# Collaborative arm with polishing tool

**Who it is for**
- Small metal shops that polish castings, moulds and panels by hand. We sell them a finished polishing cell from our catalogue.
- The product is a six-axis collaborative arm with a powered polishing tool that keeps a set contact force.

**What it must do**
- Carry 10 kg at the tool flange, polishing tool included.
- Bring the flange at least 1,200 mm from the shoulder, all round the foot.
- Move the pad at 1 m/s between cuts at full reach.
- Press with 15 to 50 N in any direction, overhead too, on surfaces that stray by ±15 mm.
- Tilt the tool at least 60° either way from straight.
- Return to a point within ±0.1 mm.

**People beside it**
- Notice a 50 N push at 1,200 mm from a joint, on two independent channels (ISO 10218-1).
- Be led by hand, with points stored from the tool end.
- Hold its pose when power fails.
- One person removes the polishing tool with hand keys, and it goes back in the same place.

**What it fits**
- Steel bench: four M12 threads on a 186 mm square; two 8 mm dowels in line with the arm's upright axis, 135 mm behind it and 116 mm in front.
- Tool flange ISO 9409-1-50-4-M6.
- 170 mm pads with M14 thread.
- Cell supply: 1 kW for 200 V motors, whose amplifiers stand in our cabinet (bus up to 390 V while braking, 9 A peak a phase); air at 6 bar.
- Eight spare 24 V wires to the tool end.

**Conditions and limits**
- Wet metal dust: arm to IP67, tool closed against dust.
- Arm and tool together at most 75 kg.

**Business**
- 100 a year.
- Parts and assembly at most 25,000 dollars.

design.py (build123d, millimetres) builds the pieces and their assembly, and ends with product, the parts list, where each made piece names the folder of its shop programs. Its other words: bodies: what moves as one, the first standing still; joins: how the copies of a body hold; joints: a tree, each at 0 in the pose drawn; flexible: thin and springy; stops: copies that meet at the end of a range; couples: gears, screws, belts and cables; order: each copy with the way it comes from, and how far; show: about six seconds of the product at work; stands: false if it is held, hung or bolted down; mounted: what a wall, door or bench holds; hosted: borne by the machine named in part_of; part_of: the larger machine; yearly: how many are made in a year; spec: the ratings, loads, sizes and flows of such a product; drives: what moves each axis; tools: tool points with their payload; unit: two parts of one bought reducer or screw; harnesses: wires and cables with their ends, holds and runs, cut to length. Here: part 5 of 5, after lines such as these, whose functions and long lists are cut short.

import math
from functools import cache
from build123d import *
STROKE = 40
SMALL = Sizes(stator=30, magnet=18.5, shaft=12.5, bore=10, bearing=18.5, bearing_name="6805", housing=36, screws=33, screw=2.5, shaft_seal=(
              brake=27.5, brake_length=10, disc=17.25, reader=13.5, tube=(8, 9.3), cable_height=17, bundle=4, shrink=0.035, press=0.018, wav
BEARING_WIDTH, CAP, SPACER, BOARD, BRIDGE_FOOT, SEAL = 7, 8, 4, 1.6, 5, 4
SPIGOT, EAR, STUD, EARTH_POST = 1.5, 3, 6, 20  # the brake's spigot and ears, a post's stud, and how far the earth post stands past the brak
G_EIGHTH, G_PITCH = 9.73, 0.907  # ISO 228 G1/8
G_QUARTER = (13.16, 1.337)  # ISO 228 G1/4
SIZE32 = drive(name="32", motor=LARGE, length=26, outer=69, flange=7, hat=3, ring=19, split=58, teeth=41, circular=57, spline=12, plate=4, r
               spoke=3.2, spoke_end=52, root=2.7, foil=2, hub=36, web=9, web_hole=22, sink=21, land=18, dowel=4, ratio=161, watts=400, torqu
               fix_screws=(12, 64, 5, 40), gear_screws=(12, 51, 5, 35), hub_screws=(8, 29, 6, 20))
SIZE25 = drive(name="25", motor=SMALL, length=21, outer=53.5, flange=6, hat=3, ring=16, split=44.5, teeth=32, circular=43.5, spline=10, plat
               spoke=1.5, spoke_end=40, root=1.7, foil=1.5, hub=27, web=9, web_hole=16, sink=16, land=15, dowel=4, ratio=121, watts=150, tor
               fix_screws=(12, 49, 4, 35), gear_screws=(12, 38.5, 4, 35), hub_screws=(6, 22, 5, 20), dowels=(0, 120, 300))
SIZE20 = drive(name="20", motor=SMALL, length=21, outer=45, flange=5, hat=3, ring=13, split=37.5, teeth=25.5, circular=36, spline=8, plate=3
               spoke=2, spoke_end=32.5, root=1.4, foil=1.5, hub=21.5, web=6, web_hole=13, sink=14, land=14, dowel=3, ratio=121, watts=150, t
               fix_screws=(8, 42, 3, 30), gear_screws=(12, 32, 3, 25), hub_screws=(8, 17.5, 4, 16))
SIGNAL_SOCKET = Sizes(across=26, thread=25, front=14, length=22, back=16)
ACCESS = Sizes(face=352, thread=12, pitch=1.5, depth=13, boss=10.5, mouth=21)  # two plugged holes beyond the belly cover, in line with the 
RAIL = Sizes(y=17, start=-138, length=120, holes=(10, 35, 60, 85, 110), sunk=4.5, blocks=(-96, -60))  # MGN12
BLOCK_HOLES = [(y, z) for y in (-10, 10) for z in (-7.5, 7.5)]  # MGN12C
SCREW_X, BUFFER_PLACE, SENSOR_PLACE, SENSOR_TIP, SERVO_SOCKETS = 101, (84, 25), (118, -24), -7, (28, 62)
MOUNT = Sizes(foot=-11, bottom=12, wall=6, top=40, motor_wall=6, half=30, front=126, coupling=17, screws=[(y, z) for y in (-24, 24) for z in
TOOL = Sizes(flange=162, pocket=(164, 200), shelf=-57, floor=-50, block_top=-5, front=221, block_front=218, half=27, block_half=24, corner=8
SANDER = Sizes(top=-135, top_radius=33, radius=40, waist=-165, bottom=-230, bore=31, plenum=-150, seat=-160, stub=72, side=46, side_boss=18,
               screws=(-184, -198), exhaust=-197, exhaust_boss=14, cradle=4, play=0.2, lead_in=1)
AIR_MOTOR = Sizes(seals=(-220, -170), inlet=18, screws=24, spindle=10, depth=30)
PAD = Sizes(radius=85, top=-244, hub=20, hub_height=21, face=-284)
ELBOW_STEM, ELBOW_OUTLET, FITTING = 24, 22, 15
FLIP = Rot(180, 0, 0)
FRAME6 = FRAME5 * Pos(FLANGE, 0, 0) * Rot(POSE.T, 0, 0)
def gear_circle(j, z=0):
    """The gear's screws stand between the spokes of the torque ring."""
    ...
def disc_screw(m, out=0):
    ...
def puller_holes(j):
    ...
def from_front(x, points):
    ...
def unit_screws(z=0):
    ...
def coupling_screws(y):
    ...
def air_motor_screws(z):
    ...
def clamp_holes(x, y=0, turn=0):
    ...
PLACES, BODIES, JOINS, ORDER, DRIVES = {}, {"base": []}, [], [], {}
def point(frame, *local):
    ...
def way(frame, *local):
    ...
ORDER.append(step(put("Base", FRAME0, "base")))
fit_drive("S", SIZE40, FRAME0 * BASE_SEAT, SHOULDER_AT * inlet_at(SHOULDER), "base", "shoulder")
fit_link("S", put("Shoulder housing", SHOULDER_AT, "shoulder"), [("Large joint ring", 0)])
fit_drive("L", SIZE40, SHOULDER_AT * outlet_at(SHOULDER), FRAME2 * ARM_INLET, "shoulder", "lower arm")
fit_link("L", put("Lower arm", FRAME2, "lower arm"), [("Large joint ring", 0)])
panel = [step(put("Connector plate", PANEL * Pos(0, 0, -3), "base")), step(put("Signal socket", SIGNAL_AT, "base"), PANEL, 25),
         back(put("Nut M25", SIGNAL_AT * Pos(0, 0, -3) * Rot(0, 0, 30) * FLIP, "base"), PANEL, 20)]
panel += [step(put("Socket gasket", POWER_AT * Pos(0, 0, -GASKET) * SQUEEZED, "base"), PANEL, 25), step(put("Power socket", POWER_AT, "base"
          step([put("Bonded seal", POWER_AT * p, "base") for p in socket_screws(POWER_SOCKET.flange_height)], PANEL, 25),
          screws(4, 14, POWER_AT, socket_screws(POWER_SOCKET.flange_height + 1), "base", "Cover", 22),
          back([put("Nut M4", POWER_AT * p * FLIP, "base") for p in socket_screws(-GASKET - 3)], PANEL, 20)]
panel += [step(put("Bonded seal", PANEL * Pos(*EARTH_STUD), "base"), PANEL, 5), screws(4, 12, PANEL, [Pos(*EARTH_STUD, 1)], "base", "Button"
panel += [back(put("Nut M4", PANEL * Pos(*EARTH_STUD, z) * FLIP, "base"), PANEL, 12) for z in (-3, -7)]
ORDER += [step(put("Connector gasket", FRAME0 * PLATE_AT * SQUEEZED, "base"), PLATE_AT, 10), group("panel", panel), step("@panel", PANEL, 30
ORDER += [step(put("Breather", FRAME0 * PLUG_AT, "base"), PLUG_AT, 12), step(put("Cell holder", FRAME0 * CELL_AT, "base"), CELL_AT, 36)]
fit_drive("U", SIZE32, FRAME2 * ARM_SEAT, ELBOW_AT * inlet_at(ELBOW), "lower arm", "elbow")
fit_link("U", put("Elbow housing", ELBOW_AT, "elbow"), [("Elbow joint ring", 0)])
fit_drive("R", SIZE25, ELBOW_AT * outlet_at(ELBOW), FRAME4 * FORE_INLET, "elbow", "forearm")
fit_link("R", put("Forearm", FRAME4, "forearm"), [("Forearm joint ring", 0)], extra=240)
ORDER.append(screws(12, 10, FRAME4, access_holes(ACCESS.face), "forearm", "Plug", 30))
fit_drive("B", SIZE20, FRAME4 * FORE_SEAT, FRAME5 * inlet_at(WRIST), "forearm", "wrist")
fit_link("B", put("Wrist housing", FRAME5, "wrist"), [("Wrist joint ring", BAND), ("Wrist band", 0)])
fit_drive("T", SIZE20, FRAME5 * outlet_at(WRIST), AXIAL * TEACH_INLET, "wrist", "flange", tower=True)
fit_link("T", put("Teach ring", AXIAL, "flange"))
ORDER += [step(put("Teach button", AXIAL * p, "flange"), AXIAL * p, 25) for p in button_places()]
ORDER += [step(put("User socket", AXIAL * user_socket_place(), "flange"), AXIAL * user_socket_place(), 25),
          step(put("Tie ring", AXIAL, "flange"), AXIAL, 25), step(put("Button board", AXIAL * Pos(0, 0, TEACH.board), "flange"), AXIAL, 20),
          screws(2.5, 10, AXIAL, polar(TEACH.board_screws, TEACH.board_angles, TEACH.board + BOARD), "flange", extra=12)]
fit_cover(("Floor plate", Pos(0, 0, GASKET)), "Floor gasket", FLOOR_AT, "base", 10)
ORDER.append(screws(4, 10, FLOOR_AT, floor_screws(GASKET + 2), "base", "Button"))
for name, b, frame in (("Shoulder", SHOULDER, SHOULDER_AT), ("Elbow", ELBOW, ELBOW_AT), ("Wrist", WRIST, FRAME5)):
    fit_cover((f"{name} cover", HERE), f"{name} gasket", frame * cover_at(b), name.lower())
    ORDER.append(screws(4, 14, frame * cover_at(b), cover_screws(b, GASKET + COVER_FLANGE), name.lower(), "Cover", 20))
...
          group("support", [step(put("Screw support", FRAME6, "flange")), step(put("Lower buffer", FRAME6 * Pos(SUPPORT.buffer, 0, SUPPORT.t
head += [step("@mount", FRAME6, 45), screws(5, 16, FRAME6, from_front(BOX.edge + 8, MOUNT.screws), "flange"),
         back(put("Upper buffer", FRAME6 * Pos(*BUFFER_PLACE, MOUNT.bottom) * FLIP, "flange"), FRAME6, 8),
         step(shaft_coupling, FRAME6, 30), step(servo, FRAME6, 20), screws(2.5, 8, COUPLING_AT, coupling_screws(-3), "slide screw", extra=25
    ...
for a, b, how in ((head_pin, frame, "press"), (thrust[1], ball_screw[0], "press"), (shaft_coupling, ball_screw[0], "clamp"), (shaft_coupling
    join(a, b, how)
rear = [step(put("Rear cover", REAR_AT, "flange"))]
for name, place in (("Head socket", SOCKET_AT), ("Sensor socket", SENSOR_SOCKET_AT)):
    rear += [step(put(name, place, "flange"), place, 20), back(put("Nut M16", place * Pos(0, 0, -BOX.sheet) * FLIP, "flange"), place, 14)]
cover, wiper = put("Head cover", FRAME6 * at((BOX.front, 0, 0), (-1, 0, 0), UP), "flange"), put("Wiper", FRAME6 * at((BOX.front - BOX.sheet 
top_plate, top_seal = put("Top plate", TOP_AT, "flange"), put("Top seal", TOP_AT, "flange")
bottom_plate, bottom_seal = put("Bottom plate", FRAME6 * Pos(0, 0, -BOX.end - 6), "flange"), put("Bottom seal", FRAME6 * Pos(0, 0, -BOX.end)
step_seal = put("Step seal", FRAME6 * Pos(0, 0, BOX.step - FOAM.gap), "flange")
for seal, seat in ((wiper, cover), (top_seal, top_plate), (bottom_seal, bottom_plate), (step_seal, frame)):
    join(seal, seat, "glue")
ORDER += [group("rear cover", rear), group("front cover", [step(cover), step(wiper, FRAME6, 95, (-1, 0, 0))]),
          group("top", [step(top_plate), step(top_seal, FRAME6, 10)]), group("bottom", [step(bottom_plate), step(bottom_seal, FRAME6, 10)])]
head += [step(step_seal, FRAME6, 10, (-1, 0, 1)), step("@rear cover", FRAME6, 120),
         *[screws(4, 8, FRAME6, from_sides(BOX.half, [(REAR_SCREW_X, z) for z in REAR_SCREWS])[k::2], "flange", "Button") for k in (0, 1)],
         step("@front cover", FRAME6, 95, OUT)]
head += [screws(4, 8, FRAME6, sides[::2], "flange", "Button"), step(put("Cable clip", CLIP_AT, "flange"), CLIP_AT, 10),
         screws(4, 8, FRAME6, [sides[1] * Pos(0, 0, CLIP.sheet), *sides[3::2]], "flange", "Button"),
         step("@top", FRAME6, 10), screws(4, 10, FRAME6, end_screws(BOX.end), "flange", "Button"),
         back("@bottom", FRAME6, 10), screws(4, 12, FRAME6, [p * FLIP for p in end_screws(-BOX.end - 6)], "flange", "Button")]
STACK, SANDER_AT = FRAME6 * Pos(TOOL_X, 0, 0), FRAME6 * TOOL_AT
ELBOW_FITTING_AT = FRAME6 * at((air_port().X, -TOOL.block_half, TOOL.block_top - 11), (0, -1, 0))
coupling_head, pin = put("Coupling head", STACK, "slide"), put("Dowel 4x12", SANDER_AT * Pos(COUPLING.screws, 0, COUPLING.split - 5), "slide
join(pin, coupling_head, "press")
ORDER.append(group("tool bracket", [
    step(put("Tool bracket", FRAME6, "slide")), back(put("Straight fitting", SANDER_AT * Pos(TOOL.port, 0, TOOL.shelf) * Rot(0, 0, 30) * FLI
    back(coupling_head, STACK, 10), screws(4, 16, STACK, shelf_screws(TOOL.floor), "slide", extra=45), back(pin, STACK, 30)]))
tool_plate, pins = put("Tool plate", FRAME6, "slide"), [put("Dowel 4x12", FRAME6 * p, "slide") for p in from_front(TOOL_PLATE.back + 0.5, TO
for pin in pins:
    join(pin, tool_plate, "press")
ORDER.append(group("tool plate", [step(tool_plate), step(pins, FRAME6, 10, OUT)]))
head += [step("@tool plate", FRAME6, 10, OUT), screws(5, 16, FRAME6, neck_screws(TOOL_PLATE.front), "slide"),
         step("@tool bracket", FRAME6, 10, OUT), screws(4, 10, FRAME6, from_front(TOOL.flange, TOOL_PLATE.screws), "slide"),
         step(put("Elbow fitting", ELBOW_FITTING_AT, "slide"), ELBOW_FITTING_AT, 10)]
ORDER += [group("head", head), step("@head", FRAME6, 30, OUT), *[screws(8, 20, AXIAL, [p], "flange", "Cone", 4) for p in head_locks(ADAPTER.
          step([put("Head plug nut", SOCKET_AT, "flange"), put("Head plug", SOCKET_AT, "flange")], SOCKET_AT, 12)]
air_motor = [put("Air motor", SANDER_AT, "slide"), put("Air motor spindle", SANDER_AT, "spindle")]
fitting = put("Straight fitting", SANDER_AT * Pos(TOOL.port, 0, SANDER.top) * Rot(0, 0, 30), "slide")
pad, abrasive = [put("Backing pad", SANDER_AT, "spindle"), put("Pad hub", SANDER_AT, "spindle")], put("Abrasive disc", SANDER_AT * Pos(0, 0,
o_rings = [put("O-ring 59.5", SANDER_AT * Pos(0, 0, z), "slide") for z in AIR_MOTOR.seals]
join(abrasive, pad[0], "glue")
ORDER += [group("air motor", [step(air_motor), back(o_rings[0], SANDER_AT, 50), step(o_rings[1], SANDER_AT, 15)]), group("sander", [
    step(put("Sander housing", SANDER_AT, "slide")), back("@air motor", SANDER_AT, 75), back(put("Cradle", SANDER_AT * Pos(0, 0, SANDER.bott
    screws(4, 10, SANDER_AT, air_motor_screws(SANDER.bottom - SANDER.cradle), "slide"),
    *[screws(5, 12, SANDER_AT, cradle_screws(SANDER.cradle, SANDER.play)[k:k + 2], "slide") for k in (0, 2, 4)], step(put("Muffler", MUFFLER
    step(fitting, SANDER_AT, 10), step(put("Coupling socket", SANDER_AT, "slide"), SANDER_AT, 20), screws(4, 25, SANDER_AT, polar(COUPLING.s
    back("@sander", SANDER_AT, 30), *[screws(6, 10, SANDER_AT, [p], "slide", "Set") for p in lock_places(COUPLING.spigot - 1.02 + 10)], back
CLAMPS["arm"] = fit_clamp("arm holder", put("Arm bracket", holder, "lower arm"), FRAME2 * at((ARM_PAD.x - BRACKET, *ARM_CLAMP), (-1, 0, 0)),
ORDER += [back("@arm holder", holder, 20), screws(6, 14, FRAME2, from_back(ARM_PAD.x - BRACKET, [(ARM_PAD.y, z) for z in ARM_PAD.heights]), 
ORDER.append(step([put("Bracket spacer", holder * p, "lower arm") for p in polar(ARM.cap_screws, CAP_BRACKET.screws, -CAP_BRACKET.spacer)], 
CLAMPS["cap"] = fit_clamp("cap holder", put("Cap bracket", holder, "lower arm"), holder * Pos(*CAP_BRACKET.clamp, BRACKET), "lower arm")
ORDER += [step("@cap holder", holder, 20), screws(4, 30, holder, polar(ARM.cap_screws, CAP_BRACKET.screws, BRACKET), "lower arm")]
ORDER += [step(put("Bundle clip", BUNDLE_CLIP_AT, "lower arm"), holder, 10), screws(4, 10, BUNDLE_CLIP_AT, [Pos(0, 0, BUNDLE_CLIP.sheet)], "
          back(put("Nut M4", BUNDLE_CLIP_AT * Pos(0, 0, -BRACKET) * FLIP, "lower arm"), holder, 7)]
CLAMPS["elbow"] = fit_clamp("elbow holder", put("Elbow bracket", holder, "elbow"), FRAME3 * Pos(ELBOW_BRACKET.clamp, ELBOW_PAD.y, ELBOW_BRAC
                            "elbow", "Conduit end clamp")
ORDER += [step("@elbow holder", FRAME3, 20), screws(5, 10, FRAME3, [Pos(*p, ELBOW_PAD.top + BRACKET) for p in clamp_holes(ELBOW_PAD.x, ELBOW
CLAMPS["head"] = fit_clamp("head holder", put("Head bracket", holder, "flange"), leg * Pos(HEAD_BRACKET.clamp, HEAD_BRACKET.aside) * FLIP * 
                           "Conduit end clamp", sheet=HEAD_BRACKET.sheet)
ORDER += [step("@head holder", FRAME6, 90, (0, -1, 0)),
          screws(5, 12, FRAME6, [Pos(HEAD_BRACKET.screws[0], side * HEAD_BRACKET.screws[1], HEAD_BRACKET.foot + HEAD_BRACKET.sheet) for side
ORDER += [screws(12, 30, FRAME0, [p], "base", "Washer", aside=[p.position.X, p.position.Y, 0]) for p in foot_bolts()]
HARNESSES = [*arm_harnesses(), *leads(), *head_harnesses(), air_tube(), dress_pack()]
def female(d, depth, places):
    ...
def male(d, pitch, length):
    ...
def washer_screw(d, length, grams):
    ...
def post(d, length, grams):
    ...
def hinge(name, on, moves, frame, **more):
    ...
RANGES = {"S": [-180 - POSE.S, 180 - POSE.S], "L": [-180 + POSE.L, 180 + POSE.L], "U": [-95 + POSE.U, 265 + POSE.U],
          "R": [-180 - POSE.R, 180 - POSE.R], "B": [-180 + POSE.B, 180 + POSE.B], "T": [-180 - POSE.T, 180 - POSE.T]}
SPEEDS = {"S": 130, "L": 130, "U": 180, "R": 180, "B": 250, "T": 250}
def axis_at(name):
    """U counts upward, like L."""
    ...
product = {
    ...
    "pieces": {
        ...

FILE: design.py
        "Cap screw M3x16": {"bought": "ISO4762 M3x16", "finish": "blackened steel"},
        "Cap screw M6x40": {"bought": "ISO4762 M6x40", "finish": "blackened steel"},
        "Cap screw M3x6": {"bought": "ISO4762 M3x6", "finish": "blackened steel"},
        "Cap screw M3x12": {"bought": "ISO4762 M3x12", "finish": "blackened steel"},
        "Cap screw M6x45": {"bought": "ISO4762 M6x45", "finish": "blackened steel"},
        "Shoulder housing": {"folder": "shoulder_housing", "material": "aluminium A356", "finish": "#f1f2f6 paint"},
        "Joint seal 40": {"bought": "lip seal 170x178x4 NBR", "finish": "black rubber", "material": "rubber NBR"},
        "Large joint ring": {"folder": "large_joint_ring", "material": "aluminium 6061-T6", "finish": "#27306e anodised"},
        "Washer screw M8x25": washer_screw(8, 25, 17),
        "Lower arm": {"folder": "lower_arm", "material": "aluminium A356", "finish": "#f1f2f6 paint"},
        "Connector plate": {"folder": "connector_plate", "material": "stainless steel 304", "finish": "stainless steel"},
        "Power socket": {"bought": "sealed flange socket MIL-DTL-5015 MS3452L28-12P, 26 crimp contacts of size 16, 700 V DC, 500 V AC, 13 A", "finish": "nickel", "grams": 90},
        "Socket gasket": {"folder": "socket_gasket", "material": "rubber NBR", "finish": "light grey rubber"},
        "Signal socket": {"bought": "sealed round panel socket, 37 crimp contacts, 60 V 3 A", "finish": "nickel", "grams": 60, "threads": male(SIGNAL_SOCKET.thread, 1.5, SIGNAL_SOCKET.back)},
        "Nut M25": {"bought": "lock nut M25x1.5, 32 across flats", "finish": "nickel", "grams": 19, "threads": [{"male": False, "d": 25, "pitch": 1.5, "from": [0, 0, 0], "to": [0, 0, 6]}]},
        "Bonded seal": {"bought": "bonded sealing washer M4, stainless steel and NBR", "finish": "stainless steel", "grams": 0.2},
        "Button screw M4x12": {"bought": "ISO7380 M4x12", "finish": "blackened steel"},
        "Nut M4": {"bought": "ISO4032 M4"},
        "Connector gasket": {"folder": "connector_gasket", "material": "rubber NBR", "finish": "light grey rubber"},
        "Breather": {"bought": "brass breather plug M16x1.5 with membrane", "finish": "brass", "grams": 95, "threads": male(16, 1.5, 8)},
        "Cell holder": {"bought": "sealed panel holder M20x1.5 with lithium cell ER14250, 3.6 V 1.2 Ah, and leads", "finish": "black plastic", "grams": 25, "threads": male(20, 1.5, 10)},
        "Motor housing 32": {"folder": "motor_housing_32", "material": "aluminium 6061-T6", "finish": "aluminium"},
        "Stator 400 W": {"bought": "frameless servo motor 200 V 400 W, 1.7 Nm, 100 mm", "finish": "copper", "grams": 820},
        "Rotor shaft 32": {"folder": "rotor_shaft_32", "material": "alloy steel 42CrMo4", "finish": "steel"},
        "Magnet ring 400 W": {"bought": "frameless servo motor 200 V 400 W, 1.7 Nm, 100 mm", "finish": "nickel", "grams": 200},
        "Flexspline 32": {"bought": "strain wave reducer size 32, 160:1, hollow hat type, with crossed roller bearing", "finish": "steel", "grams": 170},
        "Roller bearing outer 32": {"bought": "strain wave reducer size 32, 160:1, hollow hat type, with crossed roller bearing", "finish": "steel", "grams": 610},
        "Roller bearing inner 32": {"bought": "strain wave reducer size 32, 160:1, hollow hat type, with crossed roller bearing", "finish": "steel", "grams": 640, "threads": female(SIZE32.gear_screws[2], SIZE32.ring - 1, gear_circle(SIZE32, SIZE32.spline_base))},
        "Circular spline 32": {"bought": "strain wave reducer size 32, 160:1, hollow hat type, with crossed roller bearing", "finish": "blackened steel", "grams": 390},
        "Wave generator 32": {"bought": "strain wave reducer size 32, 160:1, hollow hat type, with crossed roller bearing", "finish": "steel", "grams": 290, "threads": female(4, SIZE32.spline - 2, puller_holes(SIZE32))},
        "Output flange 32": {"folder": "output_flange_32", "material": "aluminium 6061-T6", "finish": "aluminium"},
        "Cable tube 32": {"folder": "cable_tube_32", "material": "aluminium 6061-T6", "finish": "dark grey anodised"},
        "Torque ring 32": {"folder": "torque_ring_32", "material": "alloy steel 42CrMo4", "finish": "steel"},
        "Gauge bridge 32": {"bought": "two separate strain gauge bridges on foil, each with its amplifier, 3 to 5 V, size 32", "finish": "black plastic", "grams": 1},
        "Dowel 4x12": {"bought": "ISO2338 4x12"},
        "Cap screw M5x35": {"bought": "ISO4762 M5x35", "finish": "blackened steel"},
        "Cap screw M5x40": {"bought": "ISO4762 M5x40", "finish": "blackened steel"},
        "Elbow housing": {"folder": "elbow_housing", "material": "aluminium A356", "finish": "#f1f2f6 paint"},
        "Joint seal 32": {"bought": "lip seal 138x146x4 NBR", "finish": "black rubber", "material": "rubber NBR"},
        "Elbow joint ring": {"folder": "elbow_joint_ring", "material": "aluminium 6061-T6", "finish": "#27306e anodised"},
        "Washer screw M6x20": washer_screw(6, 20, 8),
        "Motor housing 25": {"folder": "motor_housing_25", "material": "aluminium 6061-T6", "finish": "aluminium"},
        "Stator 150 W": {"bought": "frameless servo motor 200 V 150 W, 0.48 Nm, 60 mm", "finish": "copper", "grams": 225},
        "Rotor shaft 25": {"folder": "rotor_shaft_25", "material": "alloy steel 42CrMo4", "finish": "steel"},
        "Magnet ring 150 W": {"bought": "frameless servo motor 200 V 150 W, 0.48 Nm, 60 mm", "finish": "nickel", "grams": 44},
        "Shaft seal small": {"bought": "shaft seal 24x32x4 FKM", "finish": "black rubber", "material": "rubber FKM"},
        "Wave washer small": {"bought": "wave spring washer for a 37 mm bearing bore, 45 N at 2 mm", "finish": "blackened steel", "material": "spring steel", "flexible": True, "grams": 0.7},
        "Bearing 6805 outer ring": {"bought": "ball bearing 6805-2RS 25x37x7", "finish": "steel", "grams": 15},
        "Bearing 6805 inner ring": {"bought": "ball bearing 6805-2RS 25x37x7", "finish": "steel", "grams": 7},
        "Brake small": {"bought": "spring-applied hollow-shaft brake 24 V 4 W, 0.8 Nm", "finish": "zinc steel", "grams": 110},
        "Brake hub small": {"bought": "spring-applied hollow-shaft brake 24 V 4 W, 0.8 Nm", "finish": "steel", "grams": 19},
        "Flexspline 25": {"bought": "strain wave reducer size 25, 120:1, hollow hat type, with crossed roller bearing", "finish": "steel", "grams": 90},
        "Roller bearing outer 25": {"bought": "strain wave reducer size 25, 120:1, hollow hat type, with crossed roller bearing", "finish": "steel", "grams": 315},
        "Roller bearing inner 25": {"bought": "strain wave reducer size 25, 120:1, hollow hat type, with crossed roller bearing", "finish": "steel", "grams": 320, "threads": female(SIZE25.gear_screws[2], SIZE25.ring - 1, gear_circle(SIZE25, SIZE25.spline_base))},
        "Circular spline 25": {"bought": "strain wave reducer size 25, 120:1, hollow hat type, with crossed roller bearing", "finish": "blackened steel", "grams": 195},
        "Wave generator 25": {"bought": "strain wave reducer size 25, 120:1, hollow hat type, with crossed roller bearing", "finish": "steel", "grams": 150, "threads": female(4, SIZE25.spline - 2, puller_holes(SIZE25))},
        "Output flange 25": {"folder": "output_flange_25", "material": "aluminium 6061-T6", "finish": "aluminium"},
        "Cable tube 25": {"folder": "cable_tube_25", "material": "aluminium 6061-T6", "finish": "dark grey anodised"},
        "Grease seal small": {"bought": "shaft seal 22x28x4 FKM", "finish": "black rubber", "material": "rubber FKM"},
        "Torque ring 25": {"folder": "torque_ring_25", "material": "alloy steel 42CrMo4", "finish": "steel"},
        "Gauge bridge 25": {"bought": "two separate strain gauge bridges on foil, each with its amplifier, 3 to 5 V, size 25", "finish": "black plastic", "grams": 0.5},
        "Rotor disc small": {"bought": "magnetic nonius encoder disc, 32 and 31 pole pairs of 1.5 mm, on a steel carrier, bore 23", "finish": "blackened steel", "grams": 13},
        "Output disc small": {"bought": "magnetic nonius encoder disc, 32 and 31 pole pairs of 1.5 mm, on a steel hub, bore 18.4", "finish": "blackened steel", "grams": 20, "threads": female(3, 4.4, [disc_screw(SMALL)])},
        "Board post small": post(SMALL.screw, SMALL.brake_length + SPACER, 1.9),
        "Earth post small": post(3, SMALL.brake_length + EARTH_POST, 6),
        "Joint board small": {"folder": "joint_board_small", "material": "FR4", "finish": "green"},
        "Cable bridge small": {"folder": "cable_bridge_small", "material": "PA12", "finish": "black plastic"},
        "O-ring small": {"bought": "ORING 69.5x1.5"},
        "Rear cap small": {"folder": "rear_cap_small", "material": "aluminium 6061-T6", "finish": "aluminium"},
        "Cap screw M2.5x16": {"bought": "ISO4762 M2.5x16", "finish": "blackened steel"},
        "Cap screw M4x35": {"bought": "ISO4762 M4x35", "finish": "blackened steel"},
        "Cap screw M2.5x6": {"bought": "ISO4762 M2.5x6", "finish": "blackened steel"},
        "Cap screw M2.5x12": {"bought": "ISO4762 M2.5x12", "finish": "blackened steel"},
        "Forearm": {"folder": "forearm", "material": "aluminium A356", "finish": "#f1f2f6 paint"},
        "Joint seal 25": {"bought": "lip seal 107x115x4 NBR", "finish": "black rubber", "material": "rubber NBR"},
        "Forearm joint ring": {"folder": "forearm_joint_ring", "material": "aluminium 6061-T6", "finish": "#27306e anodised"},
        "Washer screw M5x20": washer_screw(5, 20, 5),
        "Plug screw M12x10": {"bought": "screw plug DIN 906 M12x1.5, with sealing coat", "finish": "stainless steel", "grams": 6, "threads": male(ACCESS.thread, ACCESS.pitch, 10)},
        "Motor housing 20": {"folder": "motor_housing_20", "material": "aluminium 6061-T6", "finish": "aluminium"},
        "Rotor shaft 20": {"folder": "rotor_shaft_20", "material": "alloy steel 42CrMo4", "finish": "steel"},
        "Flexspline 20": {"bought": "strain wave reducer size 20, 120:1, hollow hat type, with crossed roller bearing", "finish": "steel", "grams": 60},
        "Roller bearing outer 20": {"bought": "strain wave reducer size 20, 120:1, hollow hat type, with crossed roller bearing", "finish": "steel", "grams": 185},
        "Roller bearing inner 20": {"bought": "strain wave reducer size 20, 120:1, hollow hat type, with crossed roller bearing", "finish": "steel", "grams": 220, "threads": female(SIZE20.gear_screws[2], SIZE20.ring - 1, gear_circle(SIZE20, SIZE20.spline_base))},
        "Circular spline 20": {"bought": "strain wave reducer size 20, 120:1, hollow hat type, with crossed roller bearing", "finish": "blackened steel", "grams": 115},
        "Wave generator 20": {"bought": "strain wave reducer size 20, 120:1, hollow hat type, with crossed roller bearing", "finish": "steel", "grams": 75, "threads": female(4, SIZE20.spline - 2, puller_holes(SIZE20))},
        "Output flange 20": {"folder": "output_flange_20", "material": "aluminium 6061-T6", "finish": "aluminium"},
        "Cable tube 20": {"folder": "cable_tube_20", "material": "aluminium 6061-T6", "finish": "dark grey anodised"},
        "Torque ring 20": {"folder": "torque_ring_20", "material": "alloy steel 42CrMo4", "finish": "steel"},
        "Gauge bridge 20": {"bought": "two separate strain gauge bridges on foil, each with its amplifier, 3 to 5 V, size 20", "finish": "black plastic", "grams": 0.4},
        "Dowel 3x12": {"bought": "ISO2338 3x12"},
        "Cap screw M3x25": {"bought": "ISO4762 M3x25", "finish": "blackened steel"},
        "Cap screw M3x30": {"bought": "ISO4762 M3x30", "finish": "blackened steel"},
        "Wrist housing": {"folder": "wrist_housing", "material": "aluminium A356", "finish": "#f1f2f6 paint"},
        "Joint seal 20": {"bought": "lip seal 90x98x4 NBR", "finish": "black rubber", "material": "rubber NBR"},
        "Wrist joint ring": {"folder": "wrist_joint_ring", "material": "aluminium 6061-T6", "finish": "#27306e anodised"},
        "Wrist band": {"folder": "wrist_band", "material": "aluminium 6061-T6", "finish": "aluminium"},
        "Washer screw M4x16": washer_screw(4, 16, 2.6),
        "Cable tower": {"folder": "cable_tower", "material": "PA12", "finish": "black plastic"},
        "Teach ring": {"folder": "teach_ring", "material": "aluminium 6061-T6", "finish": "#f1f2f6 paint"},
        "Teach button": {"bought": "sealed push button M12, 24 V 0.1 A, with leads", "finish": "#8a8f96 plastic", "grams": 6, "threads": male(12, 1, 19)},
        "User socket": {"bought": "M8 panel socket, 8 poles, with cap, and potted leads to a JST SH plug", "finish": "nickel", "grams": 9, "threads": male(12, 1, 19)},
        "Tie ring": {"folder": "tie_ring", "material": "PA12", "finish": "black plastic"},
        "Button board": {"folder": "button_board", "material": "FR4", "finish": "green"},
        "Cap screw M2.5x10": {"bought": "ISO4762 M2.5x10", "finish": "blackened steel"},
        "Floor gasket": {"folder": "floor_gasket", "material": "rubber NBR", "finish": "light grey rubber"},
        "Floor plate": {"folder": "floor_plate", "material": "aluminium 5052-H32", "finish": "aluminium"},
        "Button screw M4x10": {"bought": "ISO7380 M4x10", "finish": "blackened steel"},
        "Shoulder gasket": {"folder": "shoulder_gasket", "material": "rubber NBR", "finish": "light grey rubber"},
        "Shoulder cover": {"folder": "shoulder_cover", "material": "aluminium A356", "finish": "#f1f2f6 paint"},
        "Cover screw M4x14": {"bought": "ISO4762 M4x14", "finish": "stainless steel"},
        "Elbow gasket": {"folder": "elbow_gasket", "material": "rubber NBR", "finish": "light grey rubber"},
        "Elbow cover": {"folder": "elbow_cover", "material": "aluminium A356", "finish": "#f1f2f6 paint"},
        "Wrist gasket": {"folder": "wrist_gasket", "material": "rubber NBR", "finish": "light grey rubber"},
        "Wrist cover": {"folder": "wrist_cover", "material": "aluminium A356", "finish": "#f1f2f6 paint"},
        "Cap gasket": {"folder": "cap_gasket", "material": "rubber NBR", "finish": "light grey rubber"},
        "Arm cap": {"folder": "arm_cap", "material": "aluminium 6061-T6", "finish": "#f1f2f6 paint"},
        "Belly gasket": {"folder": "belly_gasket", "material": "rubber NBR", "finish": "light grey rubber"},
        "Belly cover": {"folder": "belly_cover", "material": "aluminium 6061-T6", "finish": "#f1f2f6 paint"},
        "Cover screw M4x10": {"bought": "ISO4762 M4x10", "finish": "stainless steel"},
        "Forearm gasket": {"folder": "forearm_gasket", "material": "rubber NBR", "finish": "light grey rubber"},
        "Forearm cover": {"folder": "forearm_cover", "material": "aluminium A356", "finish": "#f1f2f6 paint"},
        "Tool flange": {"folder": "tool_flange", "material": "steel C45", "finish": "nickel"},
        "O-ring 59.5": {"bought": "ORING 59.5x1.5"},
        "Cap screw M4x10": {"bought": "ISO4762 M4x10", "finish": "blackened steel"},
        "Far collar half": {"folder": "far_collar_half", "material": "aluminium 6061-T6", "finish": "aluminium"},
        "Near collar half": {"folder": "near_collar_half", "material": "aluminium 6061-T6", "finish": "aluminium"},
        "Adapter": {"folder": "adapter", "material": "aluminium 6061-T6", "finish": "aluminium"},
        "Dowel 6x12": {"bought": "ISO2338 6x12"},
        "Cap screw M4x25": {"bought": "ISO4762 M4x25", "finish": "blackened steel"},
        "Cap screw M6x20": {"bought": "ISO4762 M6x20", "finish": "blackened steel"},
        "Head frame": {"folder": "head_frame", "material": "aluminium 6061-T6", "finish": "aluminium"},
        "Head pin": {"folder": "head_pin", "material": "alloy steel 42CrMo4", "finish": "blackened steel"},
        "Frame lid": {"folder": "frame_lid", "material": "aluminium 5052-H32", "finish": "aluminium"},
        "Rail block": {"bought": "linear guide MGN12, 120 long, with two blocks MGN12C", "finish": "steel", "grams": 34, "threads": female(3, 3.5, from_front(13, BLOCK_HOLES))},
        "Rail": {"bought": "linear guide MGN12, 120 long, with two blocks MGN12C", "finish": "steel", "grams": 78},
        "Cap screw M3x10": {"bought": "ISO4762 M3x10", "finish": "blackened steel"},
        "Carriage": {"folder": "carriage", "material": "aluminium 6061-T6", "finish": "aluminium"},
        "Ball screw": {"bought": "ball screw 12x10 with flanged nut", "finish": "steel", "grams": 125},
        "Ball nut": {"bought": "ball screw 12x10 with flanged nut", "finish": "steel", "grams": 95},
        "Cap screw M4x16": {"bought": "ISO4762 M4x16", "finish": "blackened steel"},
        "Thrust bearing housing": {"bought": "flanged fixed-side bearing unit, 8 mm bore, with lock nut", "finish": "blackened steel", "grams": 85},
        "Thrust bearing sleeve": {"bought": "flanged fixed-side bearing unit, 8 mm bore, with lock nut", "finish": "steel", "grams": 18},
        "Shaft coupling": {"bought": "bellows clamping coupling 8x8, 1 Nm, 15 N/mm along its axis", "finish": "aluminium", "grams": 10, "threads": female(2.5, 6, coupling_screws(0.5))},
        "Slide servo": {"bought": "servo motor 200 V 100 W, 40 mm, short shaft, with 24 V brake and absolute encoder", "finish": "black paint", "grams": 680},
        "Slide servo shaft": {"bought": "servo motor 200 V 100 W, 40 mm, short shaft, with 24 V brake and absolute encoder", "finish": "steel", "grams": 14},
        "Servo mount": {"folder": "servo_mount", "material": "aluminium 6061-T6", "finish": "aluminium", "threads": [{"male": False, "d": 5, "pitch": 0.5, "from": [*SENSOR_PLACE, MOUNT.bottom], "to": [*SENSOR_PLACE, MOUNT.bottom + MOUNT.wall]}]},
        "Load cell": {"bought": "through-hole flange load cell, 1 kN both ways, with amplifier 24 V and lead", "finish": "stainless steel", "grams": 90, "threads": female(3, 6, [p * FLIP for p in unit_screws()])},
        "Screw support": {"folder": "screw_support", "material": "aluminium 6061-T6", "finish": "aluminium"},
        "Bearing 608 outer ring": {"bought": "ball bearing 608-2RS 8x22x7", "finish": "steel", "grams": 8.5},

        "Bearing 608 inner ring": {"bought": "ball bearing 608-2RS 8x22x7", "finish": "steel", "grams": 3.5},
        "Lower buffer": {"bought": "urethane buffer 10x14 with M4 stud", "finish": "black rubber", "grams": 3, "threads": male(4, 0.7, STUD)},
        "Cap screw M5x16": {"bought": "ISO4762 M5x16", "finish": "blackened steel"},
        "Upper buffer": {"bought": "urethane buffer 10x25 with M4 stud", "finish": "black rubber", "grams": 4, "threads": male(4, 0.7, STUD)},
        "Cap screw M2.5x8": {"bought": "ISO4762 M2.5x8", "finish": "blackened steel"},
        "Home sensor": {"bought": "diffuse photoelectric sensor M5, 10 mm range, 24 V, with lead", "finish": "stainless steel", "grams": 5, "threads": [{"male": True, "d": 5, "pitch": 0.5, "from": [0, 0, 28], "to": [0, 0, 0]}]},
        "Nut M5": {"bought": "lock nut M5x0.5, 7 across flats", "finish": "nickel", "grams": 0.4, "threads": [{"male": False, "d": 5, "pitch": 0.5, "from": [0, 0, 0], "to": [0, 0, 2]}]},
        "Cap screw M4x30": {"bought": "ISO4762 M4x30", "finish": "blackened steel"},
        "Dust shield": {"folder": "dust_shield", "material": "stainless steel 304", "finish": "stainless steel"},
        "Button screw M3x6": {"bought": "ISO7380 M3x6", "finish": "blackened steel"},
        "Rear cover": {"folder": "rear_cover", "material": "aluminium 5052-H32", "finish": "#dfe2ec paint"},
        "Head socket": {"bought": "servo power panel socket M17, 7 poles, 630 V 5 A, with potted leads", "finish": "black plastic", "grams": 25, "threads": male(16, 1.5, 13)},
        "Nut M16": {"bought": "ISO4035 M16x1.5"},
        "Sensor socket": {"bought": "M12 panel socket, 12 poles, with a DF11 header behind", "finish": "nickel", "grams": 15, "threads": male(16, 1.5, 13)},
        "Head cover": {"folder": "head_cover", "material": "aluminium 5052-H32", "finish": "#cfd2da paint"},
        "Wiper": {"folder": "wiper", "material": "felt", "finish": "grey felt"},
        "Button screw M4x8": {"bought": "ISO7380 M4x8", "finish": "blackened steel"},
        "Top plate": {"folder": "top_plate", "material": "aluminium 5052-H32", "finish": "#cfd2da paint"},
        "Top seal": {"folder": "top_seal", "material": "foam", "finish": "light grey foam"},
        "Bottom seal": {"folder": "bottom_seal", "material": "foam", "finish": "light grey foam"},
        "Step seal": {"folder": "step_seal", "material": "foam", "finish": "light grey foam"},
        "Cable clip": {"bought": "P-clip 10 mm for M4", "finish": "stainless steel", "grams": 5},
        "Bottom plate": {"folder": "bottom_plate", "material": "aluminium 5052-H32", "finish": "aluminium"},
        "Coupling head": {"folder": "coupling_head", "material": "stainless steel 303", "finish": "stainless steel"},
        "Tool bracket": {"folder": "tool_bracket", "material": "aluminium 6061-T6", "finish": "aluminium"},
        "Straight fitting": {"bought": "push-in fitting G1/8 for 8 mm tube", "finish": "nickel", "grams": 10, "threads": male(G_EIGHTH, G_PITCH, 6)},
        "Tool plate": {"folder": "tool_plate", "material": "aluminium 6061-T6", "finish": "aluminium"},
        "Elbow fitting": {"bought": "push-in swivel elbow G1/8 for 10 mm hose", "finish": "black plastic", "grams": 18, "threads": male(G_EIGHTH, G_PITCH, 6)},
        "Cone screw M8x20": {"bought": "cone point set screw ISO 4027 M8x20", "finish": "blackened steel", "grams": 6.5, "threads": male(8, 1.25, 17)},
        "Head plug nut": {"bought": "servo power plug M17, angled, with coupling nut", "finish": "nickel", "grams": 20},
        "Head plug": {"bought": "servo power plug M17, angled, with coupling nut", "finish": "black plastic", "grams": 35},
        "Air motor": {"bought": "geared air vane motor, 62 mm cartridge, 6 bar, 400 W, 2,800 rpm free, spindle M14", "finish": "blackened steel", "grams": 850, "threads": female(4, 8, air_motor_screws(SANDER.bottom))},
        "Air motor spindle": {"bought": "geared air vane motor, 62 mm cartridge, 6 bar, 400 W, 2,800 rpm free, spindle M14", "finish": "steel", "grams": 125, "threads": [{"male": True, "d": 14, "pitch": 2, "from": [0, 0, PAD.top], "to": [0, 0, PAD.top - 18]}]},
        "Backing pad": {"bought": "rubber backing pad 170 mm with steel hub M14, 8500 rpm", "finish": "black rubber", "grams": 230},
        "Pad hub": {"bought": "rubber backing pad 170 mm with steel hub M14, 8500 rpm", "finish": "nickel", "grams": 180, "threads": [{"male": False, "d": 14, "pitch": 2, "from": [0, 0, PAD.top], "to": [0, 0, PAD.top - PAD.hub_height]}]},
        "Abrasive disc": {"bought": "self-adhesive abrasive disc 170 mm", "finish": "#22201e plastic", "grams": 15},
        "Sander housing": {"folder": "sander_housing", "material": "aluminium A356", "finish": "aluminium"},
        "Cradle": {"folder": "cradle", "material": "mild steel S235", "finish": "zinc steel"},
        "Cap screw M5x12": {"bought": "ISO4762 M5x12", "finish": "blackened steel"},
        "Muffler": {"bought": "sintered bronze silencer G1/4", "finish": "bronze", "grams": 14, "threads": male(*G_QUARTER, 8)},
        "Coupling socket": {"folder": "coupling_socket", "material": "aluminium 6061-T6", "finish": "aluminium"},
        "Set screw M6x10": {"bought": "ISO4026 M6x10"},
        "Arm bracket": {"folder": "arm_bracket", "material": "mild steel S235", "finish": "#1f5a4c paint"},
        "Conduit clamp": {"bought": "hinged conduit clamp for 37 mm conduit", "finish": "black plastic", "grams": 60, "threads": female(5, 10, [Pos(*p) * FLIP for p in clamp_holes(0)])},
        "Cap screw M6x14": {"bought": "ISO4762 M6x14", "finish": "blackened steel"},
        "Bracket spacer": {"bought": "spacer sleeve M4x15", "finish": "aluminium", "grams": 1.5},
        "Cap bracket": {"folder": "cap_bracket", "material": "mild steel S235", "finish": "#2c8a72 paint"},
        "Bundle clip": {"bought": "P-clip 18 mm for M4", "finish": "stainless steel", "grams": 8},
        "Elbow bracket": {"folder": "elbow_bracket", "material": "mild steel S235", "finish": "#2c8a72 paint"},
        "Conduit end clamp": {"bought": "hinged conduit clamp with end sleeve for 37 mm conduit", "finish": "black plastic", "grams": 60, "threads": female(5, 10, [Pos(*p) * FLIP for p in clamp_holes(0)])},
        "Conduit end sleeve": {"bought": "hinged conduit clamp with end sleeve for 37 mm conduit", "finish": "black plastic", "grams": 7},
        "Cap screw M5x10": {"bought": "ISO4762 M5x10", "finish": "blackened steel"},
        "Head bracket": {"folder": "head_bracket", "material": "mild steel S235", "finish": "#2c8a72 paint"},
        "Washer screw M12x30": washer_screw(12, 30, 48) | {"hosted": True},
    },
    "bodies": BODIES,
    # Screws in the drives, the slide and the sander go in with thread locker, and those of the drives are of class 12.9
    "joins": JOINS,
    "joints": [
        *[hinge(name, d.host, d.child, axis_at(name), range=RANGES[name]) for name, d in DRIVES.items()],
        *[hinge(f"{name} rotor", d.host, f"{name} rotor", axis_at(name)) for name, d in DRIVES.items()],
        {"name": "slide", "type": "slide", "on": "flange", "moves": "slide", "at": point(SCREW_AT, 0, 0, sum(RAIL.blocks) / 2), "axis": way(FRAME6, 0, 0, -1), "range": [-STROKE / 2, STROKE / 2]},
        hinge("slide screw", "flange", "slide screw", SCREW_AT),
        hinge("sander", "slide", "spindle", SANDER_AT * Pos(0, 0, SANDER.exhaust) * FLIP),
    ],
    "stops": [{"joint": "slide", "at": -STROKE / 2, "between": ["Carriage-1", "Upper buffer-1"]}, {"joint": "slide", "at": STROKE / 2, "between": ["Carriage-1", "Lower buffer-1"]}],
    "couples": [
        *[{"follows": f"{name} rotor", "drive": name, "ratio": d.j.ratio, "between": [d.gear[4], d.gear[3]], "unit": True} for name, d in DRIVES.items()],
        {"follows": "slide screw", "drive": "slide", "ratio": 36, "between": ball_screw, "unit": True},
    ],
    # At the joint: the motor's torque times the ratio at 80%, with the peak held to what the gear bears.
    "drives": [
        *[{"joint": name, "by": [d.stator, d.magnets], "rated": d.j.rated, "peak": d.j.peak, "speed": SPEEDS[name], "brake": True} for name, d in DRIVES.items()],
        {"joint": "slide", "by": servo, "rated": 180, "peak": 540, "speed": 400, "brake": True},
        # The air motor gives its 400 W at 1,400 rpm, and runs free at 2,800, a third of what the pad bears; 50 N of contact ask 1.4 Nm.
        {"joint": "sander", "by": air_motor, "rated": 2.7, "peak": 5.4, "speed": 8400, "brake": False},
    ],
    # The arm's rating is at the flange, and the head is part of that load, not added to it
    "tools": [{"on": "Tool flange-1", "at": point(FRAME6, 0, 0, 0), "payload_kg": 10}],
    "harnesses": HARNESSES,
    "order": ORDER,
    "show": [
        {"move": {"L": 12, "U": 14, "sander": 720}, "seconds": 1.0},
        {"move": {"S": -25, "B": -20, "R": -4, "T": -15, "slide": -16, "sander": 1800}, "seconds": 1.2},
        {"move": {"L": -14, "U": -8, "slide": 16, "sander": 2880}, "seconds": 1.0},
        {"move": {"S": 20, "B": 25, "R": 12, "T": -28, "slide": -6, "sander": 4680}, "seconds": 1.6},
        {"move": {"S": 0, "L": 0, "U": 0, "R": 0, "B": 0, "T": 0, "slide": 0, "sander": 5760}, "seconds": 1.2},
    ],
    "stands": False,
    "part_of": "polishing cell",
    "mounted": ["Base-1", *[f"Washer screw M12x30-{k}" for k in (1, 2, 3, 4)]],
    "spec": {"grams": 66000, "volts": 200, "watts": 1000, "flows": [
        {"of": "air", "bar": 6, "in": point(ELBOW_FITTING_AT, 2 - ELBOW_OUTLET, 0, ELBOW_STEM), "out": point(SANDER_AT, TOOL.port, 0, TOOL.shelf - FITTING + 2), "bore": 5},
        {"of": "air", "bar": 6, "in": point(SANDER_AT, TOOL.port, 0, SANDER.top + FITTING - 2), "out": point(SANDER_AT, AIR_MOTOR.inlet, 0, SANDER.seat - 5), "bore": 5}]},
}
